Subject: survey vehicle, new design

Hello,

We are a small firm that builds survey equipment to order, one customer at a time. Harbour authorities and cable companies ask us for a torpedo-shaped autonomous underwater vehicle that maps the seabed with side-scan sonar. We expect to build six a year, and no two will carry quite the same instruments.

It should map 200 m to each side and work in the sea down to 300 m, sealed to IP68. Surveys run at 3 knots for 16 hours, and it must make 4.5 knots against a tide. Each customer adds up to 20 kg of payload of his own inside the hull. Changing that payload must not change how the vehicle floats.

Our customers' cradles have two saddles, each 150 mm long, cut for a round 324 mm hull; they can be slid along. The transport bay is 4.5 m long and 750 mm wide and high. Ready to dive, the vehicle may weigh 320 kg at most.

It goes in and out on one crane hook, which may pull 5,600 N in a swell. Two people lift the bow by hand, up to 1,600 N. Someone will push on a fin tip with 250 N, or on whatever guards the propeller, because there are always lines and hands near the stern.

Our chargers are for 48 V batteries, and the main supply must carry 850 W continuously. If power or the computer fails, or water starts to get in, the vehicle must come up by itself and be found at night.

Our technicians work on deck with hand tools. They need to reach any compartment without taking the whole vehicle apart.

Regards

---

**What the sea and the deck ask**

At 300 m the sea presses with 1,025 × 9.81 × 300 = 3.0 MPa. That sizes the hull, the ends and every seal. The hook, the hands and the cradles size what stands outside. The 16 hours size the battery, and the battery takes the most room.

**A dry hull or housings in a wet skin**

A flooded skin round separate housings would be easy to rearrange. But a battery module of 196 × 130 mm has a diagonal of 235 mm, so its housing would be about 257 mm across. That fills only (257/324)² = 63% of the section, and foam would have to replace the lost buoyancy. I make the 324 mm hull itself the pressure vessel, dry from x 520 to 3670, counted from the stern. Of its sections, only the nose and the tail fairing flood.

The tubes are 6061-T6 with a 12 mm wall. Hoop stress is 3.0 × 162/12 = 41 MPa. Even an endless tube buckles only at 2E/(1−ν²) × (12/312)³ = 8.8 MPa. The fittings settle the wall: blind threads go 7.8 mm deep, so an 8 mm wall would leave almost nothing under them, while 12 mm leaves about 4.

**Joints that open with a hex key**

Eight radial screws at each of the four middle joints would mean 32 screws in the sea. Instead, two half bands of 316 grip the lips of both tubes and close with four M5. Spigots with two O-rings each seal the tubes, and a key fixes the roll. Only tail and bow have radial screws, unevenly spaced so that each goes on one way. Depth pushes every joint shut.

The velocity log and the drop weight sit in two wells that open downward, turned from 6061 and welded into the tubes. A thick boss makes up for each opening. I estimate 62 MPa there at 300 m, where the weld leaves 96.

**Steering with two motors**

Four fin motors could also control roll, but they need four drives and four linkages. I join opposite blades with a yoke, so one gear motor turns the rudders and one the planes. The yokes bow opposite ways and pass each other.

At 4.5 knots and 30 degrees, a pair needs about 2,745 Pa × 0.070 m² × 1.2 × 0.075 m = 17 N m. The motor gives 10 N m on a 32 mm crank, which pulls a 55 mm tiller: 17 N m amidships. At full lock the crank stands near 59 degrees and the ratio rises, so about 27 N m is there before friction.

The 17 mm stocks run in polymer bushes behind two rotary seals each. A 250 N push on the tip bends the stock to 250 × 197.5/482 = 102 MPa at the outer bush. At the lowest cross pin it is at most 134 MPa, against 205 for 316.

**A motor that lives in oil**

With a dry motor, the shaft seal would hold back the full 3.0 MPa. I fill the motor and its bearings with oil, which two compensators keep 0.3 bar above the sea. The face seal then sees 0.03 MPa and weeps outward. A 50 mm wall with potted feed-throughs keeps the oil out of the dry hull.

A frameless 48 V motor drives the shaft directly, so there is no reducer to fit and seal. It gives 4.3 N m at 1,300 rpm, or 585 W. Two opposed 7204 bearings take the thrust. The propeller is 200 mm across with 160 mm pitch: 3.47 m/s, or 6.7 knots without slip, which leaves a third for slip at 4.5 knots. A 220 mm ring on three struts guards it. Fingers still reach the blades from astern, so a water switch on the aft bulkhead, under the flooding fairing, keeps the drive dead on deck.

**Payload and trim**

Foam or tanks adjusted for each customer would mean a new trim calculation every time. Instead, the vehicle always carries 20 kg at the payload plate. Four steel plates of 2.45 kg lie on it and seven of 1.45 kg hang under it; as many come off as the payload weighs. Six rails under the hull take 0.21 kg weights (in water), one screw each, so fine trim is set with the hull shut. The thick bow handle and front bulkhead weigh on the bow, so 13 of the 22 weights sit on the aft pair of rails, where one place is left.

**Power, leads and the way home**

Three modules hold 3 × 48 V × 40 Ah = 5.8 kWh. Over 16 hours that is 360 W. Computers, navigation and sonar take 15 + 15 + 12 + 4 + 25 = 71 W, which leaves 289 W for everything else, mostly propulsion.

A separate 12 V battery runs the safety board. On a leak, a lost heartbeat or a low reserve it cuts the main supply and releases a 5.3 kg weight. A permanent magnet holds that weight without current, and a spring throws it out. A pressure switch keeps the release dead above 5 m, so no abort can drop the weight on deck. Strobe and satellite beacon draw 5 W, which a full 84 Wh feeds for about 17 hours; the acoustic modem also stays on and shortens that.

Every lead that crosses a band joint plugs into a keyed connector there. The control rack stands on the tail's frame, so the leads between rack and tail need no such connector.

**Processes for six a year**

No shape here earns a press tool or a die. Tubes are sawn and milled, and most other round parts are turned. The tail housing has a curved outside and inner pads, so it is sand-cast in A356 and heat-treated to T6. Nose and fairing are spun from 3 mm 5052, which asks for one smooth arc and a 5 mm corner. Two racks are laser-cut plates on sawn rails; the battery rack is a bent tray. Fin blades are milled acetal. Covers and antenna mast are printed nylon, and the strobe's dome is printed resin. Motors, bearings, seals, instruments, batteries and connectors are bought.

**Building and opening it**

The tail comes first: fin bearings, steering gear from ahead, blades from outside, thruster from astern. The control rack is built and plugged in on the open tail, then its tube slides over. Navigation bay, battery rack and bay, payload bay and bow follow, each closed by its bands. Nose, drop weight and trim weights come last. To reach a bay, a technician opens its joints, and two notches in the tube end take levers. The control and battery tubes come off only with both ends open, since leads must first be unplugged at the fore end.

**Check against the brief**

- Transport bay: met. It is 4.0 m long, of 4.5 m, and 680 mm wide and high over the fin tips, of 750 mm.
- Mass: to be weighed. I estimate 289 kg with all cables, ballast and trim weights, against 320 kg allowed.
- Cradles: met. The underside is bare for 237 mm ahead of the second band and 307 mm ahead of the last; a saddle takes 150 mm.
- Depth and IP68: to be tested. The front bulkhead's plate is 30 mm thick. Carried at its edge alone, it would bear 1.24 × 3.0 × (155/30)² = 99 MPa in the middle, and the central port doubles that to 199, against 240; 27 mm would come to 245 and yield. The tail casting bears an estimated 125 MPa beside the fin bores against 165. Neither of them, nor the seals and fittings, rated 40 bar, can take a proof of 1.5 times depth. The wells would come to 93 against 96, too close for an estimate. The bulkhead yields first, so the test pressure must stay below 240/199 = 1.2 times depth.
- Sonar range, 4.5 knots and 16 hours: to be tested at sea.
- Payload: met, 20 kg in exchange for 19.9 kg of plates, if its centre lies near theirs. What falls between two plates, up to about 0.7 kg, is set with the trim weights.
- 48 V and 850 W: met, 17.7 A through a 30 A fuse, and 850/39 = 21.8 A when the 13 cells in series are down to 3 V each. Chargers: open. The buyer must say whether his end at 54.6 V and give no more than 12 A.
- Hook: missed. The legs lean, so in an upright pull the fore one carries about 5,850 N, or 5,850/(15 × 12.7) = 31 MPa; the whole lifting point is to be proof-loaded. The antenna stands over the centre of gravity and the hook about 320 mm ahead of it, so the vehicle hangs some 45 degrees tail down and needs a tail line. A second lifting point behind the antenna and a two-leg sling that clears the antenna must bring the hook over the centre of gravity, so that it hangs level; their loads have to be worked out. The new point must hold without straps round the hull, since the aft cradle bears under it.
- Bow lift: to be tested. The handle works as an arch on one M8 at each foot. If the feet slid freely, the middle of a 9.5 mm bar would reach 391 MPa and yield. The bar is therefore 20 mm thick: 1,600 × 370/4/(25 × 20²/6) = 89 MPa even then.
- Fin tip: the stock holds a push in line with it, at 134 MPa. A push on the tip's trailing end also twists stock, pins and linkage, and is to be tested. Guard: missed. Afloat the drive is live, and hands and lines can still enter the ring from astern and from ahead; bars across both ends must be added, and the guard then tested with 250 N.
- Coming up by itself: missed with a leak in water less than 5 m deep, otherwise to be tested. I estimate 2.6 kg of spare buoyancy and 7.2 kg after the drop, so it rises with up to 7 litres of water inside. Where the seabed lies above 5 m, the release stays dead and 2.6 litres keep it down; a switch that closes at less depth must be chosen. A flooded bay sinks it, so the fastest leak that it can outrun from 300 m is to be calculated.
- Found at night: missed if the reserve battery fails, otherwise to be tested. If the safety board's own controller dies, the weight still drops, but a strobe that waited for an order would stay dark. The strobe's output is therefore on by itself, and only the controller's pulses hold it off. If the reserve battery itself fails suddenly, the weight stays and strobe and beacon are dark: they need a second supply, which isn't in the model yet.
- Access: met, with four screws to a band joint, two more for the rail or handle that lies over it, and eight at tail or bow. The tail, control and battery bays need two joints opened.

Paired fins cannot hold the hull upright against the propeller. Trim weights lean it the other way at rest, and I expect 3 to 4 degrees of heel at top speed. Some plugs on the safety board still fit each other's sockets and must be keyed apart; until then every output is tried before the bow is shut.

The model that follows does not yet have the second lifting point, the guard's bars, the second supply or the new pressure switch. I will not release it for building until they are in and their added weight has come off the trim weights, 22 × 0.21 = 4.6 kg in water, so that the spare buoyancy stays. Whether the six rails can then still level the vehicle has to be worked out.

design.py (build123d, millimetres) builds the pieces and their assembly, and ends with product, the parts list, where each made piece names the folder of its shop programs. Its other words: bodies: what moves as one, the first standing still; joins: how the copies of a body hold; joints: a tree, each at 0 in the pose drawn; loose: taken away before the rest moves; flexible: thin and springy; loops: pins that close a linkage; cables: drawn only; order: each copy with the way it comes from, and how far; show: about six seconds of the product at work; yearly: how many are made in a year; spec: the ratings, loads, sizes and flows of such a product; drives: what moves each axis; tools: tool points with their payload; balances: it walks, flies, swims or balances. Part 1 of 5:

FILE: design.py
"""Torpedo-shaped survey AUV with side-scan sonar. x runs from the stern to the nose; angles round the hull count from the top toward starboard."""

from collections import namedtuple
from functools import cache
from math import asin, copysign, cos, degrees, hypot, pi, radians, sin, sqrt, tan

from build123d import *


# ---------------------------------------------------------------- hull
LENGTH = 4000
HULL_R = 162
HULL_WALL = 12  # drawn tube, its bore within 0.2
ROOM_R = HULL_R - HULL_WALL
SEAL_R = 150.5  # machined bore of every tube end
SPIGOT_R = SEAL_R - 0.1
MOUTH_R, SEAL_LEAD = 152.5, 5.5  # the bore opens at 20 degrees to a mouth that is wider than the free O-ring
RAMP = 2  # the seal bore runs out at 14 degrees, so that a rack slides on
CLEAR_R = 135  # way through the rings
TAIL_X, BOW_X = 880, 3670  # the two joints with radial screws
BAND_X = (1300, 1720, 2970, 3340)
WELD_X = (1960, 2880)  # the long bay is a tube between two machined collars
WELD_BEVEL = 5  # outside and inside, so that the seam is fused right through
LEAD_IN = 1.5  # length of the 30 degree lead-in for O-rings

BAND_W, BAND_T, BAND_IN_R = 45, 10, 156
BAND_GAP = 0.2  # degrees left open at each end of a half, so that the screws squeeze
BAND_LUG, BAND_NOTCH = 14, 44  # screw seat from the split, and room for the key
HANDLE_EYE, RAIL_EYE = 14, 28  # degrees from the split to the tapped holes; the lower half carries an anode in the first
BAND_TURN = -HANDLE_EYE
LIP_R, LIP_L = 159.5, 8  # lip of a tube end, which the band's ridges grip
NECK_R, NECK_L = 155.5, 12  # groove behind the lip
RING_FLANGE, RING_FLANGE_R, RING_SPIGOT = 6, 159, 36  # joint ring
RING_HALF = RING_FLANGE / 2 + RING_SPIGOT
BAND_CHANNEL = RING_FLANGE + 2 * LIP_L + 0.2
BAND_SCREW_Z, BAND_NOTCH_DEEP = (BAND_W + BAND_CHANNEL) / 4, (BAND_W - BAND_CHANNEL) / 2 + 0.3
RING_GROOVES = (7, 19)  # from the flange
KEY_ANGLE, KEY_FLOOR = BAND_TURN + 165, 155  # the key that fixes roll lies in the lower notches of the band
KEY_L, KEY_W, KEY_T, KEY_PLAY, KEY_POINT = 66, 10, 3.42, 0.2, 4  # it enters 30 before home, the first O-ring 21
PRY_ANGLES, PRY_R, PRY_D, PRY_DEEP = (135, 315), 155, 19.05, 3  # two notches in each tube end take the levers that part a joint
END_SPIGOT, END_SCREW_AT = 55, 12  # screwed joints
END_SCREW_ANGLES = [side * angle for angle in (22.5, 67.5, 120, 165) for side in (1, -1)]  # uneven below, so that tail and bow go on one way only
END_SCREWS = len(END_SCREW_ANGLES)
END_LAND, END_LAND_R = 19, MOUTH_R - 0.15  # the screws lie in the wide mouth, where no O-ring touches their holes
END_STEP = END_LAND - 0.5
END_WAY_R, END_WAY = 130, END_LAND + 2  # leaves 7 of metal under them
END_GROOVES = (26, 38)
GROOVE = {5.33: (4.3, 7.1), 3.53: (2.8, 4.7), 2.62: (2.0, 3.6)}  # AS568 cord: depth and width of its groove
RACK_PCR, RACK_SCREWS = 141, 6

PORT_D, PORT_PITCH = 12.7, 1.27  # 1/2-20 UNF port for underwater connectors
PORT_SPOT_D, PORT_SPOT = 24, 3  # its spot face
PORT_THREAD = HULL_WALL - PORT_SPOT
PORT_CORE, PORT_BLIND = 11.4, 13  # tap drill, and length of the thread in a thick wall
BLIND = 6.6  # M4 thread in a flat-bottomed hole, with 4.2 of wall under it

# ---------------------------------------------------------------- nose
NOSE_CUFF, NOSE_END_X, NOSE_END_R = 22, 3984, 38
WINDOW_X = 3890
WINDOW_T, WINDOW_RIM_R, WINDOW_VENT_D, WINDOW_VENT_X = 4, 86, 6, 34
SKIN, SKIN_CORNER = 3, 5  # spun sheet
SKIN_PLAY = 0.35
NOSE_SCREWS, FAIRING_SCREWS = 8, 6
FLOOD_D, FLOOD_X = 10, 10
FOAM_START, FOAM_ROOM, FOAM_POCKET, FOAM_KEY_WAY = 4, (56, 116), (16, 60), 12  # from the bulkhead; radius and length of the rooms for the modem plate and for each fitting
FOAM_CHANNEL, FOAM_SLOT = (70, 20), (20, 92)  # width and depth: past anodes and flood holes, and for the modem's lead
BULKHEAD_PLATE = 30
FRONT_STEM = BULKHEAD_PLATE + 1  # its fittings reach right through
FRONT_FACE_X = BOW_X + NOSE_CUFF
FRONT_PORT_R, FRONT_PORT_COUNT, FRONT_ANODE_R = 95, 6, 125
MODEM_D, MODEM_L, MODEM_PCR = 64, 200, 24
MODEM_PLATE_D, MODEM_PLATE_T, MODEM_POST_R = 108, 12.7, 43
MODEM_POST_L = LENGTH - MODEM_L - MODEM_PLATE_T - FRONT_FACE_X

# ---------------------------------------------------------------- tail
CONE_END_X, CONE_END_R, CONE_CREST_X = 170, 42, 925  # one arc, whose crest lies a little ahead of the tail joint
CAST_X, CAST_WALL = 520, 10  # aft face of the dry tail housing
CAST_BORE_R, CAST_FLANGE = 100, 26
PAD_X, PAD_W = 698, 70  # inner pads under the fins
AFT_PLATE, AFT_SPIGOT, AFT_PCR, AFT_SCREWS = 22, 24, 111, 8  # aft bulkhead
AFT_GROOVES = (4, 13)
AFT_ANODE_R, AFT_PORT_R = 91, 84

# ---------------------------------------------------------------- thruster
CAN_R, CAN_ROOM_R, CAN_PCR, CAN_SCREWS = 70, 56, 63.5, 6  # motor housing
CAN_X, CAN_SOCKET = 300, 10
CAN_WEB_AT, CAN_WEB, CAN_PORT_R = 126, 50, 40  # the wall between the oil-filled thruster and the dry hull
HALL_ANGLE, WATER_PROBE_ANGLE = -90, 135  # ports in that wall; the phases lie opposite the Hall lead
OIL_ANGLES, OIL_PLUG_X, COMPENSATOR_X = (0, 180), 400, 462  # above and below: fill and drain plug, and a compensator each
GALLERY_D, GALLERY_R = 6, 48  # leads the oil to a compensator
COMPENSATOR_D, COMPENSATOR_H, COMPENSATOR_NECK = 64, 33, 4
CAN_L = CAST_X - AFT_PLATE + CAN_SOCKET - CAN_X
STATOR_X, STATOR_R, STATOR_L, STATOR_IN_R = 327, 57.5, 25, 43.5  # frameless motor 115 x 25
ROTOR_R, ROTOR_IN_R, ROTOR_OVER, WINDING = 42.9, 36, 2, 6.5
HUB_X, HUB_END_R, HUB_R = 82, 32, 34
STERN_FLANGE, STERN_SPIGOT, STERN_BORE = 12, 14, 32
THRUST_BEARING = (20, 47, 14)  # 7204, a matched pair in opposition
TAIL_BEARING = (25, 37, 7)  # 6805; it passes over the seal's part of the shaft without touching
SHAFT_SEAL, SEAL_HEAD = (20, 40, 38), (34, 30)  # mechanical face seal at its working length, and its turning head
SEAL_X, SEAL_ROOM_R = HUB_X + 5, 21
FLUSH_D, FLUSH_X, FLUSH_ANGLES = 6, SEAL_X + 5, (0, 240)  # the sea cools the seal through these holes, and a key reaches its set screws
BACKING_T = 2.5  # ring that bears the seal's seat
THRUST_NIP = 0.3  # the outer rings stand out of their seat, so that the retainer clamps them
THRUST_END_X = CAN_X + STERN_SPIGOT
THRUST_X = THRUST_END_X - 2 * THRUST_BEARING[2]
TAIL_BEARING_X = SEAL_X + SHAFT_SEAL[2] + BACKING_T + 1.5
RETAINER_D, RETAINER_T, RETAINER_PCR = 74, 5, 30
ROTOR_END_X = STATOR_X + STATOR_L + ROTOR_OVER
SHAFT_X, SHAFT_END_X, SHAFT_D, SHAFT_BAR = 29, 375, 20, 28
PROP_KEY, ROTOR_KEY = (5, 25, 3, 2.3), (6, 25, 3.5, 2.8)  # DIN 6885 A: width, length, depth in the shaft and in the hub
PROP_KEY_X, ROTOR_KEY_X = 46, 334
PROP_X, PROP_L, PROP_HUB_R, PROP_BORE = 26, 40, 24, 16
PROP_BLADES, PROP_PITCH, PROP_FILLET = 3, 160, 4.2
PROP_SECTIONS = ((30, 30, 10), (36, 32, 9.2), (47, 42, 6.8), (60, 51, 5), (75, 52, 4.2), (88, 43, 3.6), (96, 29, 3.2), (100, 16, 3))  # radius, chord, thickness
CAP_L, CAP_PCR, CAP_PILOT, CAP_COUNT = 14, 26, 3, 6  # seal cap
CAP_X = HUB_X - CAP_L
GUARD_X, GUARD_L, GUARD_R, GUARD_T = 20, 45, 110, 3.04
STRUT_ANGLES, STRUT_LAP, STRUT_T = (0, 120, 240), 9, 6.35

# ---------------------------------------------------------------- fins; heights count from the hull's axis
STOCK_X = 735
FIN_TIP, FIN_T, FIN_EDGE_T = 334, 24, 4
BLADE_ROOT_CHORD, BLADE_TIP_CHORD = 215, 160  # aft of the stock
BLADE_GAP = 2.5  # over the cone
TIP_T, TIP_W, TIP_FORE, TIP_AFT = 6, 44, 48, 160
TIP_SCREWS = (0, -60)
AXIS_Z = FIN_TIP + TIP_T
STRIP_X, STRIP_CHORD, STRIP_NOSE, STRIP_TOP = 752, 93, 38, 331  # fixed fin
SHOE_X, SHOE_L, SHOE_H, SHOE_WALL = 768, 56, 28, 5.5
SHOE_SCREWS, SHOE_CROSS_H = (12, 44), 20
SEAT_R = 154  # floor under the shoe, and top of the stock housing
STRIP_ROOT = SEAT_R + SHOE_WALL
STOCK_D, STOCK_END_D, STOCK_SQUARE, STOCK_TOP = 17, 16, 12, 270
BLADE_PINS = (205, 230, 255)
GLAND_FLANGE_D, GLAND_FLANGE_T, GLAND_D, GLAND_PCR, GLAND_FOOT = 60, 5, 36, 24, 106  # stock housing
GLAND_GROOVE = 136
STOCK_SEAL, OUTER_SEAL, SPACER_T = (17, 28, 7), (17, 30, 7), 2  # the outer seal lies on a ring with a shoulder of its own
BUSH_D, BUSH_L, BUSH_FLANGE_D, BUSH_FLANGE_T = 19, 12, 25, 1
SPACER_SEAT = SEAT_R - 1 - OUTER_SEAL[2] - SPACER_T
BUSH_SEAT = SPACER_SEAT - 0.5 - STOCK_SEAL[2] - BUSH_FLANGE_T
FIN_RANGE, FIN_STOP = 30, 32
RUDDER, PLANES = 0, -90  # where each pair's tiller lies round the hull
FIN_ANGLES = (RUDDER, RUDDER + 180, PLANES, PLANES + 180)

# ---------------------------------------------------------------- steering gear
YOKE_END = GLAND_FOOT - BUSH_FLANGE_T - 0.4
YOKE_T, YOKE_HUB, YOKE_IN, YOKE_ARM, YOKE_BOW, YOKE_SCREW = 22, 14, 73, 12, (22, 42), 95
LEVER_T, LEVER_R, TILLER, CRANK = 16, 14, 55, 32
TILLER_TAIL, TILLER_PINCH, TILLER_SLIT = 24, 16.5, 1.5  # its screw passes beside the bow of the yoke
LEVER_Z = YOKE_IN - LEVER_T
FRAME_X, FRAME_T, FRAME_R = TAIL_X + END_SPIGOT, 9.53, 148
PLATE_T = 4.76  # brackets, trays and the lifting saddle
SERVO_OFF, SERVO_Y = 56, TILLER - CRANK  # servo's axis from the frame, and from the middle plane
SERVO_D, SERVO_GEAR, SERVO_CAN_D, SERVO_CAN, SERVO_SHAFT, SERVO_PCR, SERVO_BOSS = 56, 61.5, 52, 92, 32, 22, 32
SERVO_SHAFT_D, SERVO_Z = 12, YOKE_IN - SERVO_SHAFT
LINKS = (FRAME_X - SERVO_OFF - STOCK_X, FRAME_X + FRAME_T + SERVO_OFF - STOCK_X)
BRACKET_W, BRACKET_NOSE, BRACKET_FOOT = 92, 48, 94
BRACKET_SCREW_Y, BRACKET_SCREW_DOWN = 36, (18, 81)
CRANK_STOP = degrees(asin(TILLER / CRANK * sin(radians(FIN_STOP))))
STOP_D, STOP_H, STOP_ARM = 14, 22, 24
STOP_AT = Vector(LEVER_R + STOP_D / 2, STOP_ARM).rotate(Axis.Z, -CRANK_STOP)
ENCODER_R, ENCODER_T, READER_SCREWS = 16, 8, (33, 14)
WASHER_T, BALL_W, ROD_END_L = 1.6, 9, 30
LINK_Z = YOKE_IN + WASHER_T + BALL_W / 2
ROD_L = [10 * round((link - 2 * ROD_END_L + 20) / 10) for link in LINKS]
PLANE_ROD_D, ROD_THREAD, LOCK_WASHER_T = 10, 18, 2.2

# ---------------------------------------------------------------- outside fittings
MAST_X = 2100
MAST_SECTIONS = ((154, 184, 72), (166, 176, 66), (178, 140, 50), (192, 116, 42), (206, 110, 40), (220, 114, 42), (233, 142, 54), (245, 184, 73), (256, 199, 80), (262, 200, 80))  # height, length, width
MAST_TOP, RADOME_L, RADOME_W = MAST_SECTIONS[-1]
MAST_SCREWS, MAST_SCREW_Z = (-70, -42, 42, 70), 168.5
RADOME_H, RADOME_EDGE, RADOME_ROOM, RADOME_SCREWS, RADOME_GRIP = 38, 12, (150, 58, 30), (-86, 86), 22
PATCH, PATCH_T, PATCH_X, PATCH_FEEDS = 34, 8, (-44, 0, 44), (-29, 0, 29)
LIFT_X, LIFT_T, LIFT_BAR = 2400, 12.7, 15
LIFT_FEET, LIFT_APEX, LIFT_CROSS = (-76, 63), (69, 298), 226
SADDLE_ENDS, SADDLE_ARC = (-94, 102), 28
SADDLE_SCREWS = [(x, angle) for x in (-80, -60, 50, 69) for angle in (-9, 9)]  # flush, four at each foot and 14 clear of its weld; the straps alone would yield
STRAP_X, STRAP_W, STRAP_T = (2354, 2484), 16, 0.8
SWITCH_X, SWITCH_COVER, SWITCH_SCREWS = 2720, (155, 104), (-60, 60)
CHARGE_X, CHARGE_ANGLE, CHARGE_COVER, CHARGE_SCREWS = 2060, 58, (80, 80), (-29, 29)
COVER_T, HEAD_WELL = 6.5, 8
BEZEL_D, BEZEL_IN_D, BEZEL_T = 120, 92, 3  # the ring round the charge cover
STROBE_X, DOME, DOME_SCREWS = 1515, (124, 56, 24), (-49, 49)
TOP_RAIL_T = 6.35
RAIL_W, HANDLE_W, HANDLE_T, HANDLE_RISE, HANDLE_FOOT, HANDLE_SLOPE, HANDLE_BEND = 16, 25, 20, 44, 32, 30, 32
ARRAY_X, ARRAY_L, ARRAY_W, ARRAY_T, ARRAY_ANGLES = 2420, 850, 50, 20, (124, -124)  # side-scan arrays
ARRAY_SCREWS, ARRAY_PORT = (-390, -200, 0, 200, 390), 330
ARRAY_WAY = 115  # channel for its lead
WELL_X = (1490, 3112)  # velocity log and drop weight
WELL_RIM, WELL_D, WELL_IN_D, WELL_DEEP, WELL_ROOF = 178, 150, 132, 111, 24
WELL_BOSS_D, WELL_BOSS = 176, 66  # stands out on both sides of the wall and makes up for the opening: 62 MPa at 300 m, where the weld leaves 96
WELL_OPENING = WELL_BOSS_D + 0.2
WELL_SPIGOT_D, WELL_SPIGOT, WELL_PCR, WELL_DOWEL = 100, 10, 48, 62
KEEL_UNIT_D, LOG_H, RELEASE_H, KEEL_RECESS = 114, 104, 36, (76, 15)
WEIGHT_D, WEIGHT_TOP_D, WEIGHT_H, WEIGHT_LAND = 127, 108, 62, 14  # tapered until no diagonal spans the well, so that it cannot wedge
WEIGHT_Z = WELL_DEEP - RELEASE_H - WEIGHT_H
EJECTOR_D, EJECTOR_WIRE, EJECTOR_COILS, EJECTOR_FREE, EJECTOR_L = 26, 2.5, 7, 70, 42  # 105 N
DECK_PIN_D, DECK_PIN_L = 6, WELL_BOSS_D + 9
DECK_PIN_Z = WEIGHT_Z - 0.3 - DECK_PIN_D / 2
SHELF_ENDS, SHELF_W, SHELF_T, SHELF_UNIT_X = (-66, 174), 146, 16, 108  # instrument plate on a well
SHELF_BOLTS, SHELF_HEAD_D, SHELF_HEAD = (62, 108), 11, 6.5  # four sunk M6 draw it down on the roof
PAYLOAD_X, PAYLOAD_SCREWS = sum(SHELF_ENDS) / 2, (210, 100)  # the payload's four M6 holes in it
DUMMY, DUMMY_COUNT, DUMMY_SLOT = (240, 144, 9.53), 4, 16  # steel plates that stand in for the payload: 10 kg on the instrument plate
SLUNG, SLUNG_COUNT, SLUNG_X, SLUNG_SCREWS = (102, 192, 9.53), 7, 129, (60, 60)  # and 10 kg under it, ahead of the well
TRIM_X, TRIM_ANGLES = (1090, 2155, 2690), (150, -150)  # trim rails under the hull: aft, at the centre of buoyancy and ahead, to starboard and to port
TRIM_RAIL, TRIM_RAIL_SCREWS, TRIM_PITCH, TRIM_STATIONS = (350, 16, 11), (-125, -25, 25, 125), 50, 7
TRIM_WEIGHT, TRIM_GROOVE = (48, 40, 20), (16.6, 9)  # 0.21 kg in the sea
TRIM_SET = ((range(7), range(6)), (range(1, 7), ()), (range(2, 5), ()))  # the stations that are taken on each rail; more to starboard, against the propeller's torque

# ---------------------------------------------------------------- racks
DISC_R, DISC_T = 147.5, 6.35
SLIDE_R, SLIDE_T, SLIDE_BEVEL, LIMBER_R = 149.5, 10, 2, 6  # only the skid and the feet and horns of slide discs come near the tube; bilge water passes their notches
RAIL, SHORT_RAIL, CONTROL_RAIL, RAIL_END = 20, 190, 300, 35
LOW_RAIL, HIGH_RAIL = (88, -100), (128, 12)  # y and z
LOW_Z, HIGH_Z = (rail[1] + RAIL / 2 + PLATE_T for rail in (LOW_RAIL, HIGH_RAIL))  # top of the trays
CONTROL_RAIL_X = FRAME_X + FRAME_T  # the control rack stands on the tail frame, so that no lead of the tail crosses a joint
CONTROL_RACK_X = CONTROL_RAIL_X + CONTROL_RAIL - SHORT_RAIL
CLIP_X, CLIP_D, CLIP_W, CLIP_T, CLIP_OFF = (25, 60), 20, 12, 1.2, 17  # two clips keep those leads to starboard, away from the planes' crank
BATTERY_RACK_X, BATTERY_RACK_L = BAND_X[1] + RING_HALF + DISC_T, 1150
BOW_RACK_X = BOW_X - END_SPIGOT - DISC_T - SHORT_RAIL
POWER_DECK_L = 340
TROUGH_L, TROUGH_W, TROUGH_T, TROUGH_BEND, TROUGH_Z = BATTERY_RACK_L - 12, 206, 3.04, 4, -103  # the battery tray is a channel: inside width, and height of its floor
TROUGH_EDGE = ((0, 56), (80, 56), (330, 21.5), (TROUGH_L, 21.5))  # top of its walls
TROUGH_EYES, TROUGH_EYE_D, TROUGH_EYE_Z, TROUGH_WINDOW = range(140, 1080, 110), 64, -36, (160, 90)  # openings in its walls, and in the floor under each module
CLEAT_L, CLEAT_SCREWS, CLEAT_Y = 70, (25, 58), TROUGH_W / 2 + TROUGH_T + RAIL / 2
ROOT_CLEATS, TIP_CLEATS = (-50, 46), (-50, HIGH_RAIL[1])  # heights; those at the root lie beside the ring's screws
PROBE, PROBE_TURN, TAIL_PROBE_X = (16, 14, 5), 6, PAD_X - 14  # a leak probe ends 1 over the floor; on a disc it stands beside the lowest screw
SKID_X, SKID_T, SKID_W, SKID_SCREWS, SKID_WAY = 797, 12, 152, (-50, 50), (50, 10, -119)  # under the battery tray; its slot passes a probe's lead
BATTERY, BATTERY_X, BATTERY_SCREWS = (252, 196, 130), (140, 400, 660), (208, 130)  # aft, against the payload
HEAT_R, HEAT_L, HEAT_IN, HEAT_TOP, HEAT_SCREWS = ROOM_R - 0.6, 90, 90, 100, (60, 212)  # heat saddles
UNIT_FOOT, UNIT_EAR = 3.5, 12  # every unit's base has an ear with two M4 holes at each end
Unit = namedtuple("Unit", "length width height sockets")  # sockets: (end, across, height)
COMPUTER = Unit(96, 90, 68, ((1, -22, 30), (1, 0, 30), (1, -22, 52), (1, 0, 52), (1, 22, 30), (-1, -22, 30), (-1, 0, 30), (-1, 22, 52), (-1, 22, 30)))
GRAPHICS = Unit(87, 56, 48, ((1, 0, 30), (-1, 0, 30)))
DRIVE = Unit(100, 72, 42, ((1, 0, 28), (-1, -19, 28), (-1, 0, 30), (-1, 0, 13), (-1, 19, 28), (-1, -19, 11)))  # supply, phases, Hall sensors, water probe, CAN, water switch
CONVERTERS = {volts: Unit(62, 58, 30, ((-1, 0, 18), *[(1, y, z) for y, z in outputs])) for volts, outputs in ((24, ((9, 11), (0, 23), (-9, 11))), (12, ((0, 18),)), (5, ((0, 18),)))}
FUSE = Unit(62, 40, 38, ((-1, 0, 29), (1, 0, 24), (-1, 0, 12)))  # to the cells, from the socket, the cell monitors' bus
FUSE_BLOCK = Unit(62, 54, 44, ((-1, 10, 16), (1, 10, 32), (-1, -10, 34), (1, -10, 14)))  # to the contactor, from the cells, from the charge diode, to the reserve
CONTACTOR = Unit(56, 52, 58, ((-1, 0, 24), (1, 0, 24), (-1, 0, 46)))
RECEIVER = Unit(72, 50, 26, ((1, 0, 16), (-1, -8, 16), (-1, 8, 16)))
INERTIAL = Unit(106, 130, 105, ((-1, 0, 45), (-1, -40, 80), (-1, 40, 45)))
SONAR = Unit(106, 130, 90, ((-1, -40, 70), (-1, 40, 70), (-1, -40, 30), (-1, 40, 30), (1, -30, 30), (1, 0, 30)))
RESERVE = Unit(100, 70, 45, ((-1, 0, 30), (-1, 16, 30)))
SOCKET_D, SOCKET_L = 13, 8
COMPUTER_AT, GRAPHICS_AT, DRIVE_AT, RECEIVER_AT = (95, -40, 0), (95, 52, 0), (95, -38, 0), (285, 20, 0)  # on their trays: x, y, turn
SONAR_AT, RESERVE_AT = (85, 0, 0), (110, 62, 0)
CONVERTERS_AT = {24: (965, -10, 90), 12: (1030, -10, 90), 5: (95, -18, 180)}  # the last hangs under the computer that it feeds
FUSE_AT, CONTACTOR_AT, CHARGE_FUSE_AT = (835, -10, 90), (897, 0, 90), (285, -55, 0)  # receiver and charge diode face the bay's mouth
BOARD, BOARD_T, BOARD_CORNER, BOARD_SCREWS, STANDOFF_H = (110, 70), 1.6, 2, (101, 61), 10
FIN_BOARD_AT, POWER_BOARD_AT, SAFETY_BOARD_AT = (95, 41, 0), (150, 40, 0), (110, -25, 0)
DECK_WAY = (24, 150)  # slot that takes cables through a deck
PLUGS = {  # where the connectors stand on each board
    "fin": {"planes": (-46, -14), "rudder": (-46, 14), "rudder angle": (-20, -28), "planes angle": (-20, 28), "bus": (14, -28), "supply": (46, 12)},
    "power": {"battery": (-30, 22), "thruster": (30, 22), "24 V": (-28, -24), "12 V": (0, -24), "5 V": (28, -24)},
    "safety": {"reserve": (-47, -18), "release": (-47, 0), "contactor": (-47, 18), "switch": (-28, -28), "heartbeat": (-11, -28), "strobe": (10, -28),
               "leak 1": (-28, 28), "leak 2": (-10, 28), "leak 3": (28, 28), "beacon": (10, 28), "modem": (32, -28), "depth": (47, 17)},
}
SECTION, SECTION_Z, SECTION_EAR, SECTION_SCREWS = (30, 104, 20), 102, (3, 126), 116  # connector at each band joint: height, width, length
WAY_PITCH, WAY_COLUMNS = 12, 8

COARSE = {3: 0.5, 4: 0.7, 5: 0.8, 6: 1.0, 8: 1.25}
CLEARANCE = {3: 3.4, 4: 4.5, 5: 5.5, 6: 6.6, 8: 9}
UP, DOWN = ((Align.CENTER, Align.CENTER, end) for end in (Align.MIN, Align.MAX))
FLIP = Rot(180, 0, 0)
ALONG = Location(Plane((0, 0, AXIS_Z), x_dir=(0, 0, 1), z_dir=(1, 0, 0)))  # a round piece's z along the hull, its x up

# ================================================================ places and common features

Drilling = namedtuple("Drilling", "places d depth thread pitch length sink reamed flat", defaults=(0, 0, 0, 0, False, False))


def outward(z, angle, r):
    """On a round piece: z points away from its axis, x along it."""
    return Rot(0, 0, angle) * Location(Plane((r, 0, z), x_dir=(0, 0, 1), z_dir=(1, 0, 0)))


def station(x, angle=0):
    return ALONG * Pos(0, 0, x) * Rot(0, 0, angle)


def radial(x, angle=0, r=0):
    return ALONG * outward(x, angle, r)


def spaced(count, first=0):
    return [first + 360 * k / count for k in range(count)]


def circle(r, count, z=0, first=0, under=False):
    """Places on a bolt circle, looking up, or down if they lie on an underside."""
    return [Rot(0, 0, a) * Pos(r, 0, z) * (FLIP if under else Pos()) for a in spaced(count, first)]


def row(xs, z=0):
    return [Pos(x, 0, z) for x in xs]


def corners(dx, dy, z=0):
    return [Pos(i * dx / 2, j * dy / 2, z) for i in (-1, 1) for j in (-1, 1)]


def within(frames, places):
    return [frame * place for frame in frames for place in places]


def drilled(places, d, depth, reamed=False):
    return Drilling(places, d, depth, reamed=reamed)


def cleared(places, m, thickness, sunk=False):
    return Drilling(places, CLEARANCE[m], thickness + 1, sink=round(2.24 * m, 2) * sunk)


def tapped(places, m, length, through=False, pitch=None, flat=False):
    pitch = pitch or COARSE[m]
    length += through * (2 * pitch + 0.5)
    return Drilling(places, round(m - pitch, 1), round(length + 1.5 * pitch + 0.1, 1), m, pitch, round(length, 1), flat=flat)


def drill(*drillings):
    """Cuts holes into the part that is being built: to their depth, with the drill's point, thread and countersink."""
    for hole in drillings:
        r, mouth = hole.d / 2, max(hole.thread, hole.d, hole.sink) / 2
        steps = [(mouth, -hole.length), (r, -hole.length)] if hole.thread else [(r, r - mouth)] * bool(hole.sink)
        side = [(0, 0.5), (mouth, 0.5), (mouth, 0), *steps, (r, -hole.depth), (0, -hole.depth - (0 if hole.flat else r / tan(radians(59))))]
        cutter = Solid.revolve(Face(Wire.make_polygon([(x, 0, z) for x, z in side])), 360, Axis.Z)
        with Locations(*hole.places):
            add(cutter, mode=Mode.SUBTRACT)


def broken(points):
    """A side of a turned piece as (r, z); a third number chamfers that corner."""
    side = []
    for k, (r, z, *size) in enumerate(points):
        for other in (points[k - 1], points[k + 1]) if size else ():
            reach = size[0] / hypot(other[0] - r, other[1] - z)
            side.append((r + (other[0] - r) * reach, z + (other[1] - z) * reach))
        side += [(r, z)] * (not size)
    return side


def shaft_side(*points, edge=0.5):
    """An outside, from the lower end to the upper, with a chamfer at both ends."""
    (r0, z0), (r1, z1) = points[0], points[-1]
    return broken([(0, z0), (r0, z0, edge), *points[1:-1], (r1, z1, edge), (0, z1)])[1:-1]


def bore_side(*points, edge=0.5):
    """A through bore, from the lower end to the upper, with a chamfer at both mouths."""
    (r0, z0), (r1, z1) = points[0], points[-1]
    return broken([(r0 + 9, z0), (r0, z0, edge), *points[1:-1], (r1, z1, edge), (r1 + 9, z1)])[1:-1]


def half_section(outside, inside=None):
    with BuildSketch(Plane.XZ) as half:
        with BuildLine():
            Polyline(*outside, *(inside or [(0, outside[0][1]), (0, outside[-1][1])])[::-1], close=True)
        make_face()
    return half.sketch


def hoop(r0, r1, z0, z1):
    return half_section([(r1, z0), (r1, z1)], [(r0, z0), (r0, z1)])


def o_ring_grooves(bore_r, cord, starts):
    """Grooves in a spigot that seals in a bore: (root radius, from, to)."""
    depth, width = GROOVE[cord]
    return [(bore_r - depth, z, z + width) for z in starts]


def cut_grooves(grooves):
    for r, z0, z1 in grooves:
        revolve(hoop(r, r + 8, z0, z1), Axis.Z, mode=Mode.SUBTRACT)


def middles(grooves):
    return [Pos(0, 0, (z0 + z1) / 2) for r, z0, z1 in grooves]


def spot_face(places, d, depth):
    with Locations(*places):
        Cylinder(d / 2, 2 * depth, mode=Mode.SUBTRACT)


def arc_through(r0, z0, r1, z1, crest):
    """Centre radius and radius of the arc through two points of a meridian whose crest lies at z = crest."""
    centre = (r0**2 - r1**2 + (z0 - crest) ** 2 - (z1 - crest) ** 2) / (2 * (r0 - r1))
    return centre, hypot(r0 - centre, z0 - crest)


CONE_ARC = arc_through(CONE_END_R, CONE_END_X, HULL_R, TAIL_X, CONE_CREST_X)
NOSE_ARC = arc_through(NOSE_END_R, NOSE_END_X, HULL_R, FRONT_FACE_X, FRONT_FACE_X)


def cone_r(x, inset=0):
    return CONE_ARC[0] + sqrt((CONE_ARC[1] - inset) ** 2 - (x - CONE_CREST_X) ** 2)


def nose_r(x, inset=0):
    return NOSE_ARC[0] + sqrt((NOSE_ARC[1] - inset) ** 2 - (x - FRONT_FACE_X) ** 2)


def cone_arc(x0, x1, origin, inset=0):
    return [(cone_r(x, inset), x - origin) for x in (x0, (x0 + x1) / 2, x1)]


# ================================================================ pressure hull

Tube = namedtuple("Tube", "start end aft fore ports blind well saddle", defaults=((), (), None, ()))  # an end is "band", "screws", "weld", "plain" or "spigot"
TRIM_THREADS = [[(middle + x, a) for a in TRIM_ANGLES for x in TRIM_RAIL_SCREWS] for middle in TRIM_X]
TUBES = {
    "control": Tube(TAIL_X, BAND_X[0] - RING_FLANGE / 2, "screws", "band", blind=TRIM_THREADS[0]),
    "navigation": Tube(BAND_X[0] + RING_FLANGE / 2, BAND_X[1] - RING_FLANGE / 2, "band", "band", [(STROBE_X, 0)], [(STROBE_X + x, 0) for x in DOME_SCREWS], WELL_X[0]),
    "aft collar": Tube(BAND_X[1] + RING_FLANGE / 2, WELD_X[0], "band", "weld"),
    "battery": Tube(*WELD_X, "plain", "plain",
                    [(MAST_X, 0), (SWITCH_X, 0), (CHARGE_X, CHARGE_ANGLE), *[(ARRAY_X + ARRAY_PORT, a) for a in ARRAY_ANGLES]],
                    [*[(MAST_X + x, 0) for x in MAST_SCREWS], *[(SWITCH_X + x, 0) for x in SWITCH_SCREWS], *[(CHARGE_X + x, CHARGE_ANGLE) for x in CHARGE_SCREWS],
                     *[(ARRAY_X + x, a) for a in ARRAY_ANGLES for x in ARRAY_SCREWS], *TRIM_THREADS[1], *TRIM_THREADS[2]], saddle=SADDLE_SCREWS),
    "fore collar": Tube(WELD_X[1], BAND_X[2] - RING_FLANGE / 2, "weld", "spigot"),
    "payload": Tube(BAND_X[2] + RING_FLANGE / 2, BAND_X[3] - RING_FLANGE / 2, "band", "band", well=WELL_X[1]),
    "bow": Tube(BAND_X[3] + RING_FLANGE / 2, BOW_X, "band", "screws"),
}
BORE_DEPTH = {"band": RING_SPIGOT + 2, "screws": END_SPIGOT + 2}
LEAD_RISE = LEAD_IN * tan(radians(30))


def end_screw_places(z, r):
    return [outward(z, a, r) for a in END_SCREW_ANGLES]


def tube_end_holes(kind):
    """With the end face at z = 0 and the tube below it."""
    return [cleared(end_screw_places(-END_SCREW_AT, HULL_R), 6, HULL_WALL, sunk=True)] * (kind == "screws")


def seal_bore(kind):
    """From the run-out to the mouth."""
    deep, land = -BORE_DEPTH[kind], -END_LAND * (kind == "screws")
    return [(ROOM_R, deep - RAMP), (SEAL_R, deep), (SEAL_R, land - SEAL_LEAD), (MOUTH_R, land), *[(MOUTH_R, -0.5), (MOUTH_R + 0.5, 0)] * bool(land)]


def pry_places(z):
    return [Rot(0, 0, a) * Pos(PRY_R + PRY_D / 2, 0, z) for a in PRY_ANGLES]


def key_seat(z):
    return outward(z, KEY_ANGLE, KEY_FLOOR)


def key_middles(tube):
    return [z for kind, z in ((tube.aft, -RING_FLANGE / 2), (tube.fore, tube.end - tube.start + RING_FLANGE / 2)) if kind in ("band", "spigot")]


KEY_WAY = KEY_L + KEY_W


def cut_key_ways(heights):
    for z in heights:
        with BuildSketch(Plane(key_seat(z))) as way:
            SlotOverall(KEY_WAY, KEY_W)
        extrude(way.sketch, HULL_WALL, mode=Mode.SUBTRACT)


def tube_ends(tube):
    return (tube.aft, FLIP), (tube.fore, Pos(0, 0, tube.end - tube.start))


def tube_side_holes(tube):
    ports = [outward(x - tube.start, a, HULL_R - PORT_SPOT) for x, a in tube.ports]
    blind = [outward(x - tube.start, a, HULL_R) for x, a in tube.blind]
    return [hole for hole in (tapped(ports, PORT_D, PORT_THREAD, True, PORT_PITCH), tapped(blind, 4, BLIND, flat=True)) if hole.places]


def saddle_threads(tube):
    return [tapped([outward(LIFT_X + x - tube.start, a, HULL_R) for x, a in tube.saddle], 5, 6.5, flat=True)] * bool(tube.saddle)


def tube_spot_faces(tube):
    return [outward(x - tube.start, a, HULL_R) for x, a in tube.ports]


def make_tube(tube):
    with BuildPart() as part:
        revolve(hoop(ROOM_R, HULL_R, 0, tube.end - tube.start), Axis.Z)
        for kind, end in tube_ends(tube):
            cuts = []
            if kind in BORE_DEPTH:
                cuts.append(half_section(seal_bore(kind)))
            if kind in ("band", "spigot"):
                cuts += [hoop(LIP_R, HULL_R + 1, -LIP_L, 0), hoop(NECK_R, HULL_R + 1, -LIP_L - NECK_L, -LIP_L)]
            if kind == "weld":
                cuts.append(half_section([(HULL_R + 1, -WELD_BEVEL - 1), (HULL_R + 1, 0)], [(HULL_R, -WELD_BEVEL), (HULL_R - WELD_BEVEL, 0)]))
                cuts.append(half_section([(ROOM_R, -WELD_BEVEL), (ROOM_R + WELD_BEVEL, 0)]))
            for cut in cuts:
                revolve(end * cut, Axis.Z, mode=Mode.SUBTRACT)
            drill(*[hole._replace(places=within([end], hole.places)) for hole in tube_end_holes(kind)])
            if kind in BORE_DEPTH:
                spot_face(pry_places(end.position.Z), PRY_D, PRY_DEEP)
        cut_key_ways(key_middles(tube))
        if tube.ports:
            spot_face(tube_spot_faces(tube), PORT_SPOT_D, PORT_SPOT)
        drill(*tube_side_holes(tube), *saddle_threads(tube))
        if tube.well:
            spot_face([outward(tube.well - tube.start, 180, HULL_R)], WELL_OPENING, 4 * HULL_WALL)
    return part.part


def make_control_tube():
    return make_tube(TUBES["control"])


def make_navigation_tube():
    return make_tube(TUBES["navigation"])


def make_aft_collar():
    return make_tube(TUBES["aft collar"])


def make_battery_tube():
    return make_tube(TUBES["battery"])


def make_payload_tube():
    return make_tube(TUBES["payload"])


def make_bow_tube():
    return make_tube(TUBES["bow"])


RING_SEALS = o_ring_grooves(SEAL_R, 5.33, [RING_FLANGE / 2 + z for z in RING_GROOVES])
END_SEALS = o_ring_grooves(SEAL_R, 5.33, END_GROOVES)
RACK_THREADS = tapped(circle(RACK_PCR, RACK_SCREWS, RING_HALF), 5, 12)
KEY_THREAD = tapped([key_seat(0)], 3, 7.5)
RING_HOLES = [RACK_THREADS._replace(places=within([Pos(), FLIP], RACK_THREADS.places)), KEY_THREAD]
COLLAR_MIDDLE = BAND_X[2] - WELD_X[1]
COLLAR_HOLES = [hole._replace(places=within([Pos(0, 0, COLLAR_MIDDLE)], hole.places)) for hole in (RACK_THREADS, KEY_THREAD)]


def spigot_side(z, length):
    return [(SPIGOT_R, z), (SPIGOT_R, z + length - LEAD_IN), (SPIGOT_R - LEAD_RISE, z + length)]


def end_spigot_side(z):
    return [(END_LAND_R, z), (END_LAND_R, z + END_STEP), *spigot_side(z + END_STEP, END_SPIGOT - END_STEP)]


@cache
def make_joint_ring():
    """Reaches into both tubes and stiffens the joint; either face takes a rack or a plug plate."""
    with BuildPart() as ring:
        revolve(half_section([(RING_FLANGE_R, 0), (RING_FLANGE_R, RING_FLANGE / 2), *spigot_side(RING_FLANGE / 2, RING_SPIGOT)], [(CLEAR_R, 0), (CLEAR_R, RING_HALF)]), Axis.Z)
        cut_grooves(RING_SEALS)
        mirror(about=Plane.XY)
        cut_key_ways([0])
        drill(*RING_HOLES)
    return ring.part


def make_fore_collar():
    """It is its own joint ring, so that its only fit lies 93 from the weld, behind a wall of 27."""
    start, end, flange = COLLAR_MIDDLE - RING_HALF, COLLAR_MIDDLE + RING_HALF, RING_FLANGE / 2
    with BuildPart() as collar:
        add(make_tube(TUBES["fore collar"]))
        outside = [(ROOM_R + 1, start), (ROOM_R + 1, COLLAR_MIDDLE - flange), (LIP_R, COLLAR_MIDDLE - flange), (LIP_R, COLLAR_MIDDLE + flange), *spigot_side(COLLAR_MIDDLE + flange, RING_SPIGOT)]
        revolve(half_section(outside, [(CLEAR_R, start), (CLEAR_R, end)]), Axis.Z)
        cut_grooves([(r, COLLAR_MIDDLE + z0, COLLAR_MIDDLE + z1) for r, z0, z1 in RING_SEALS])
        cut_key_ways([COLLAR_MIDDLE])
        drill(*COLLAR_HOLES)
    return collar.part


KEY_HOLE = cleared([Pos(0, 0, KEY_T)], 3, KEY_T, sunk=True)


@cache
def make_ring_key():
    with BuildPart() as key:
        with BuildSketch() as outline:
            Rectangle(KEY_L, KEY_W - KEY_PLAY)
            chamfer(outline.vertices(), KEY_POINT)
        extrude(amount=KEY_T)
        drill(KEY_HOLE)
    return key.part


BAND_MID_R = BAND_IN_R + BAND_T / 2
BAND_SEATS = [Pos(-BAND_MID_R, BAND_LUG, side * BAND_SCREW_Z) * Rot(-90, 0, 0) for side in (-1, 1)]
BAND_SPLIT = BAND_MID_R * tan(radians(BAND_GAP))
BAND_HOLES = [
    cleared([Pos(-BAND_MID_R, BAND_SPLIT, side * BAND_SCREW_Z) * Rot(90, 0, 0) for side in (-1, 1)], 5, BAND_LUG),
    tapped([Pos(BAND_MID_R, BAND_SPLIT, side * BAND_SCREW_Z) * Rot(90, 0, 0) for side in (-1, 1)], 5, 12),
    *[tapped([outward(0, eye, BAND_IN_R + BAND_T)], m, BAND_T, through=True) for eye, m in ((HANDLE_EYE, 8), (RAIL_EYE, 5))],
]


@cache
def make_half_band():
    """Two ridges grip the lips of both tubes; one end takes the screws' heads, the other their threads."""
    with BuildPart() as band:
        with BuildSketch(Plane.XZ.rotated((0, 0, BAND_GAP))):
            with Locations((BAND_MID_R, 0)):
                Rectangle(BAND_T, BAND_W)
            Rectangle(2 * LIP_R, BAND_CHANNEL, mode=Mode.SUBTRACT)
        revolve(axis=Axis.Z, revolution_arc=180 - 2 * BAND_GAP)
        with Locations(*[(-BAND_MID_R, BAND_LUG + BAND_NOTCH / 2, side * BAND_W / 2) for side in (-1, 1)]):
            Box(4 * BAND_T, BAND_NOTCH, 2 * BAND_NOTCH_DEEP, mode=Mode.SUBTRACT)
        drill(*BAND_HOLES)
    return band.part


def front_circle(z, under=False):
    """The bulkhead's outer ports; the window's screws lie in line with them."""
    return circle(FRONT_PORT_R, FRONT_PORT_COUNT, z, 180 / FRONT_PORT_COUNT, under)


# The front bulkhead's z points aft from the tube's end.
NOSE_SEAT_R = HULL_R - SKIN - SKIN_PLAY
FRONT_PORTS = [Pos(0, 0, -NOSE_CUFF) * FLIP, *front_circle(-NOSE_CUFF, under=True)]
FRONT_POSTS = circle(MODEM_POST_R, 4, -NOSE_CUFF, 45, under=True)
FRONT_ANODES = circle(FRONT_ANODE_R, 2, -NOSE_CUFF, under=True)
FRONT_FACE_HOLES = [tapped(FRONT_PORTS, PORT_D, BULKHEAD_PLATE, True, PORT_PITCH), tapped(FRONT_POSTS + FRONT_ANODES, 6, 15)]
SPIGOT_RIM_HOLES = tapped(circle(RACK_PCR, RACK_SCREWS, END_SPIGOT), 5, 12)
SPIGOT_SIDE_HOLES = tapped(end_screw_places(END_SCREW_AT, END_LAND_R), 6, 12)
NOSE_SEAT_HOLES = tapped([outward(-NOSE_CUFF / 2, a, NOSE_SEAT_R) for a in spaced(NOSE_SCREWS, 180 / NOSE_SCREWS)], 4, 11)


def make_front_bulkhead():
    with BuildPart() as bulkhead:
        floor = BULKHEAD_PLATE - NOSE_CUFF
        outside = [(NOSE_SEAT_R - LEAD_RISE, -NOSE_CUFF), (NOSE_SEAT_R, LEAD_IN - NOSE_CUFF), (NOSE_SEAT_R, 0), *end_spigot_side(0)]
        revolve(half_section(outside, [(0, -NOSE_CUFF), (0, floor), (END_WAY_R, floor), (END_WAY_R, END_WAY), (CLEAR_R, END_WAY), (CLEAR_R, END_SPIGOT)]), Axis.Z)
        cut_grooves(END_SEALS)
        drill(*FRONT_FACE_HOLES, SPIGOT_RIM_HOLES, SPIGOT_SIDE_HOLES, NOSE_SEAT_HOLES)
    return bulkhead.part


def nose_side(inset):
    """The nose's meridian from its flat front (z = 0) to the cuff."""
    length, start = WINDOW_X - BOW_X, WINDOW_X - inset
    with BuildSketch(Plane.XZ) as half:
        with BuildLine():
            arc = ThreePointArc(*[(nose_r(x, inset), WINDOW_X - x) for x in (start, (start + FRONT_FACE_X) / 2, FRONT_FACE_X)])
            Polyline(arc @ 1, (HULL_R - inset, length), (0, length), (0, inset), arc @ 0)
        make_face()
        fillet(half.vertices().group_by(Axis.Y)[0].sort_by(Axis.X)[-1], SKIN_CORNER - inset)
    return half.sketch


def nose_place(x, angle):
    lean = degrees(asin((x - FRONT_FACE_X) / NOSE_ARC[1]))
    return outward(WINDOW_X - x, angle, nose_r(x)) * Rot(0, -lean, 0)


NOSE_EYE = MODEM_D + 2
NOSE_SCREW_PLACES = [outward(WINDOW_X - BOW_X - NOSE_CUFF / 2, a, HULL_R) for a in spaced(NOSE_SCREWS, 180 / NOSE_SCREWS)]
NOSE_HOLES = [cleared(NOSE_SCREW_PLACES, 4, SKIN), cleared(front_circle(SKIN), 4, SKIN), drilled([nose_place(FRONT_FACE_X + FLOOD_X, a) for a in (0, 170, 190)], FLOOD_D, 2 * SKIN)]


def make_nose():
    with BuildPart() as nose:
        revolve(nose_side(0), Axis.Z)
        revolve(nose_side(SKIN), Axis.Z, mode=Mode.SUBTRACT)
        Cylinder(NOSE_EYE / 2, 4 * SKIN, mode=Mode.SUBTRACT)
        drill(*NOSE_HOLES)
    return nose.part

def make_nose_foam():
    """Poured into the nose round a core; it floats the payload's end of the hull, and ends 113 behind the modem's tip"""
    face = WINDOW_X - FRONT_FACE_X
    with BuildPart() as foam:
        revolve(nose_side(SKIN), Axis.Z)
        revolve(hoop(NOSE_EYE / 2 + 1, HULL_R, 0, face - FOAM_START), Axis.Z, mode=Mode.INTERSECT)
        with Locations((0, 0, face)):
            Cylinder(*FOAM_ROOM, align=DOWN, mode=Mode.SUBTRACT)
            Box(2 * HULL_R, *FOAM_CHANNEL, align=DOWN, mode=Mode.SUBTRACT)
            Box(FOAM_SLOT[0], FRONT_PORT_R + FOAM_SLOT[0] / 2, FOAM_SLOT[1], align=(Align.CENTER, Align.MAX, Align.MAX), mode=Mode.SUBTRACT)
        with Locations(*front_circle(face)):
            Cylinder(*FOAM_POCKET, align=DOWN, mode=Mode.SUBTRACT)
            Cylinder(FOAM_KEY_WAY / 2, face, align=DOWN, mode=Mode.SUBTRACT)
    return foam.part


# The window's z is the nose's, so it lies below 0.
WINDOW_L = NOSE_END_X - WINDOW_X
WINDOW_RIM_X = FRONT_FACE_X + sqrt((NOSE_ARC[1] - WINDOW_T) ** 2 - (WINDOW_RIM_R - NOSE_ARC[0]) ** 2)
WINDOW_ARCS = [[(nose_r(x, inset), WINDOW_X - x) for x in (tip, (tip + rim) / 2, rim)] for tip, rim, inset in ((NOSE_END_X, WINDOW_X, 0), (NOSE_END_X - WINDOW_T, WINDOW_RIM_X, WINDOW_T))]
WINDOW_HOLES = [tapped(front_circle(0), 4, 11), drilled([nose_place(WINDOW_X + WINDOW_VENT_X, a) for a in (0, 180)], WINDOW_VENT_D, 3 * WINDOW_T)]


def make_nose_window():
    """A flooded polyethylene shell, which passes sound as the sea does; the air leaves by its upper hole."""
    with BuildPart() as window:
        with BuildSketch(Plane.XZ):
            with BuildLine():
                outside = ThreePointArc(*WINDOW_ARCS[0])
                inside = ThreePointArc(*WINDOW_ARCS[1])
                Polyline(outside @ 1, (WINDOW_RIM_R, 0), inside @ 1)
                Polyline(outside @ 0, (NOSE_EYE / 2, -WINDOW_L), (NOSE_EYE / 2, WINDOW_T - WINDOW_L), inside @ 0)
            make_face()
        revolve(axis=Axis.Z)
        drill(*WINDOW_HOLES)
    return window.part


MODEM_SCREWS = circle(MODEM_PCR, 4, under=True)
MODEM_POSTS = circle(MODEM_POST_R, 4, MODEM_PLATE_T, 45)
MODEM_PLATE_HOLES = [cleared(MODEM_SCREWS, 4, MODEM_PLATE_T), cleared(MODEM_POSTS, 6, MODEM_PLATE_T)]


def make_modem_plate():
    with BuildPart() as plate:
        Cylinder(MODEM_PLATE_D / 2, MODEM_PLATE_T, align=UP)
        Hole(14)  # way for the modem's plug
        drill(*MODEM_PLATE_HOLES)
    return plate.part


POST_D, POST_WALL = 13, 3


@cache
def make_modem_post():
    with BuildPart() as post:
        revolve(hoop(POST_D / 2 - POST_WALL, POST_D / 2, 0, MODEM_POST_L), Axis.Z)
    return post.part


# ================================================================ keel wells; z points into the hull from the rim

WELL_TOP = WELL_DEEP + WELL_ROOF
WELL_OUTSIDE = shaft_side((WELL_BOSS_D / 2, 0), (WELL_BOSS_D / 2, WELL_BOSS, 0.5), (WELL_D / 2, WELL_BOSS, 2), (WELL_D / 2, WELL_TOP, 0.5),
                          (WELL_SPIGOT_D / 2 - 0.03, WELL_TOP), (WELL_SPIGOT_D / 2 - 0.03, WELL_TOP + WELL_SPIGOT), edge=1)
WELL_INSIDE = [(WELL_IN_D / 2 + 1, 0), (WELL_IN_D / 2, 1), (WELL_IN_D / 2, WELL_DEEP), (0, WELL_DEEP)]
WELL_SCREWS = circle(WELL_PCR, 4, WELL_DEEP, 45, under=True)
WELL_PORT = Pos(0, 0, WELL_DEEP) * FLIP
WELL_HOLES = [tapped(WELL_SCREWS, 5, 12), drilled([WELL_PORT], PORT_CORE, WELL_ROOF + WELL_SPIGOT + 1), tapped([WELL_PORT], PORT_D, PORT_BLIND, pitch=PORT_PITCH), tapped(corners(*SHELF_BOLTS, WELL_TOP), 6, 12),
              drilled([Pos(WELL_DOWEL, 0, WELL_TOP)], 5.98, 10, reamed=True), drilled([outward(DECK_PIN_Z, a, WELL_BOSS_D / 2) for a in (90, 270)], DECK_PIN_D + 0.2, (WELL_BOSS_D - WELL_IN_D) / 2 + 2)]


@cache
def make_keel_well():
    with BuildPart() as well:
        revolve(half_section(WELL_OUTSIDE, [*WELL_INSIDE, (0, WELL_TOP + WELL_SPIGOT)]), Axis.Z)
        drill(*WELL_HOLES)
    return well.part


def ears(unit, at=(0, 0, 0), z=0):
    return within([Pos(at[0], at[1], z) * Rot(0, 0, at[2])], corners(unit.length + UNIT_EAR, unit.width - UNIT_EAR))


SHELF_SEATS = corners(*SHELF_BOLTS, SHELF_T - SHELF_HEAD)
PAYLOAD_THREADS = [*within([Pos(PAYLOAD_X, 0, SHELF_T)], corners(*PAYLOAD_SCREWS)), *within([Pos(SLUNG_X, 0, SHELF_T)], corners(*SLUNG_SCREWS))]
SHELF_HOLES = [tapped(ears(INERTIAL, (SHELF_UNIT_X, 0, 0), SHELF_T), 4, 10), tapped(PAYLOAD_THREADS, 6, SHELF_T, through=True), drilled([Pos(WELL_DOWEL, 0, SHELF_T)], 6.1, SHELF_T + 1),
               cleared(corners(*SHELF_BOLTS, SHELF_T), 6, SHELF_T), Drilling(corners(*SHELF_BOLTS, SHELF_T), SHELF_HEAD_D, SHELF_HEAD, flat=True)]


@cache
def make_instrument_plate():
    """Bolted to a well's roof round its spigot, so that the inertial unit and the velocity log are one stiff body; on the fore well it carries the payload."""
    with BuildPart() as plate:
        with BuildSketch():
            with Locations((sum(SHELF_ENDS) / 2, 0)):
                RectangleRounded(SHELF_ENDS[1] - SHELF_ENDS[0], SHELF_W, 8)
            Circle(WELL_SPIGOT_D / 2, mode=Mode.SUBTRACT)
        extrude(amount=SHELF_T)
        chamfer(plate.faces().sort_by(Axis.Z)[0].inner_wires()[0].edges(), 1)
        drill(*SHELF_HOLES)
    return plate.part


DUMMY_HOLES = [cleared(corners(*PAYLOAD_SCREWS, DUMMY[2]), 6, DUMMY[2]), drilled(within([Pos(-PAYLOAD_X, 0, DUMMY[2])], corners(*SHELF_BOLTS)), SHELF_HEAD_D + 2, DUMMY[2] + 1)]
SLUNG_HOLES = [cleared(corners(*SLUNG_SCREWS, SLUNG[2]), 6, SLUNG[2])]


@cache
def make_payload_weight():
    """Its slot passes the release magnet's lead, and its large holes the instrument plate's screws."""
    with BuildPart() as weight:
        with BuildSketch():
            RectangleRounded(*DUMMY[:2], 8)
            with Locations((-DUMMY[0] / 2, 0)):
                SlotCenterToCenter(DUMMY[0] - 2 * PAYLOAD_X, DUMMY_SLOT, mode=Mode.SUBTRACT)
        extrude(amount=DUMMY[2])
        drill(*DUMMY_HOLES)
    return weight.part


@cache
def make_slung_weight():
    with BuildPart() as weight:
        with BuildSketch():
            RectangleRounded(*SLUNG[:2], 8)
        extrude(amount=SLUNG[2])
        drill(*SLUNG_HOLES)
    return weight.part


WEIGHT_OUTSIDE = shaft_side((WEIGHT_D / 2, 0), (WEIGHT_D / 2, WEIGHT_LAND), (WEIGHT_TOP_D / 2, WEIGHT_H), edge=3)
WEIGHT_POCKET = Drilling([Pos(0, 0, WEIGHT_H)], EJECTOR_D + 2, EJECTOR_L, flat=True)


def make_drop_weight():
    with BuildPart() as weight:
        revolve(half_section(WEIGHT_OUTSIDE), Axis.Z)
        drill(WEIGHT_POCKET)
    return weight.part


def make_ejector_spring():
    """Throws the weight out of the well at any attitude."""
    with BuildPart() as spring:
        revolve(hoop(EJECTOR_D / 2 - EJECTOR_WIRE, EJECTOR_D / 2, 0, EJECTOR_L), Axis.Z)
    return spring.part


# ================================================================ tail housing and thruster

TAIL_L = TAIL_X - CAST_X
GLAND_SEAT = SEAT_R - GLAND_FLANGE_T
FIN_SEAT = (STOCK_X + 15, STRIP_X + STRIP_CHORD + 3, FIN_T + 2 * SHOE_WALL + 2, 7)  # from, to, width, corner
TAIL_AFT_HOLES = tapped(circle(AFT_PCR, AFT_SCREWS, 0, 180 / AFT_SCREWS, under=True), 6, 15)
GLAND_SCREWS = circle(GLAND_PCR, 3, first=60)


def tail_pad_holes(angle):
    pad = outward(-CAST_X, angle, 0)
    return [tapped(within([pad * Pos(STOCK_X, 0, GLAND_SEAT)], GLAND_SCREWS), 4, 9), tapped(within([pad * Pos(SHOE_X, 0, SEAT_R)], row(SHOE_SCREWS)), 6, 12)]


def on_tail_spigot(hole):
    return hole._replace(places=within([Pos(0, 0, TAIL_L)], hole.places))


def tail_room(stock=0, past=1):
    """What the core leaves empty, with four pads under the fins."""
    top = TAIL_L + END_SPIGOT + past
    with BuildPart() as room:
        with BuildSketch(Plane.XZ) as side:
            with BuildLine():
                wall = ThreePointArc(*cone_arc(CAST_X + CAST_FLANGE + 10, TAIL_X - 45, CAST_X, CAST_WALL))
                slope = wall @ 0 - Vector(CAST_BORE_R, CAST_FLANGE)
                Polyline(wall @ 1, (END_WAY_R, TAIL_L - 10), (END_WAY_R, top), (0, top), (0, -past), (CAST_BORE_R - stock, -past), (CAST_BORE_R - stock, CAST_FLANGE - stock * slope.Y / slope.X), wall @ 0)
            make_face()
            fillet(side.vertices().sort_by_distance(wall @ 0)[0], 8)
        revolve(axis=Axis.Z)
        with BuildSketch(Plane.XY.offset(PAD_X - CAST_X)):
            with PolarLocations(ROOM_R, 4):
                Rectangle(2 * (HULL_R - END_WAY_R), PAD_W)
            Circle(END_WAY_R + 0.5, mode=Mode.SUBTRACT)
        extrude(amount=TAIL_X - PAD_X, mode=Mode.SUBTRACT)
        fillet(room.edges().filter_by(GeomType.BSPLINE).filter_by(lambda edge: edge.length > 1.5 * PAD_W), 3)
    return room.part


def make_tail_housing():
    """A356 in the T6 temper: as cast, it would yield round the stock bores at depth."""
    with BuildPart() as housing:
        with BuildSketch(Plane.XZ):
            with BuildLine():
                cone = ThreePointArc(*cone_arc(CAST_X, TAIL_X, CAST_X))
                Polyline(cone @ 1, *end_spigot_side(TAIL_L), (0, TAIL_L + END_SPIGOT), (0, 0), cone @ 0)
            make_face()
        revolve(axis=Axis.Z)
        add(tail_room(), mode=Mode.SUBTRACT)
        Cone(CAST_BORE_R + LEAD_RISE, CAST_BORE_R, LEAD_IN, align=UP, mode=Mode.SUBTRACT)
        cut_grooves([(r, TAIL_L + z0, TAIL_L + z1) for r, z0, z1 in END_SEALS])
        start, end, width, corner = FIN_SEAT
        with BuildSketch(*[Plane(outward((start + end) / 2 - CAST_X, a, SEAT_R)) for a in FIN_ANGLES]):
            RectangleRounded(end - start, width, corner)
        extrude(amount=HULL_WALL, mode=Mode.SUBTRACT)
        with Locations(*[outward(STOCK_X - CAST_X, a, GLAND_SEAT) for a in FIN_ANGLES]):
            Cylinder(GLAND_FLANGE_D / 2 + 0.5, HULL_WALL, align=UP, mode=Mode.SUBTRACT)
            Cylinder(GLAND_D / 2, GLAND_SEAT - END_WAY_R + 3, align=DOWN, mode=Mode.SUBTRACT)
            Cone(GLAND_D / 2, GLAND_D / 2 + LEAD_RISE, LEAD_IN, align=DOWN, mode=Mode.SUBTRACT)
        pads = zip(*map(tail_pad_holes, FIN_ANGLES))
        drill(*[alike[0]._replace(places=[place for hole in alike for place in hole.places]) for alike in pads])
        drill(TAIL_AFT_HOLES, on_tail_spigot(SPIGOT_RIM_HOLES), on_tail_spigot(SPIGOT_SIDE_HOLES))
    return housing.part
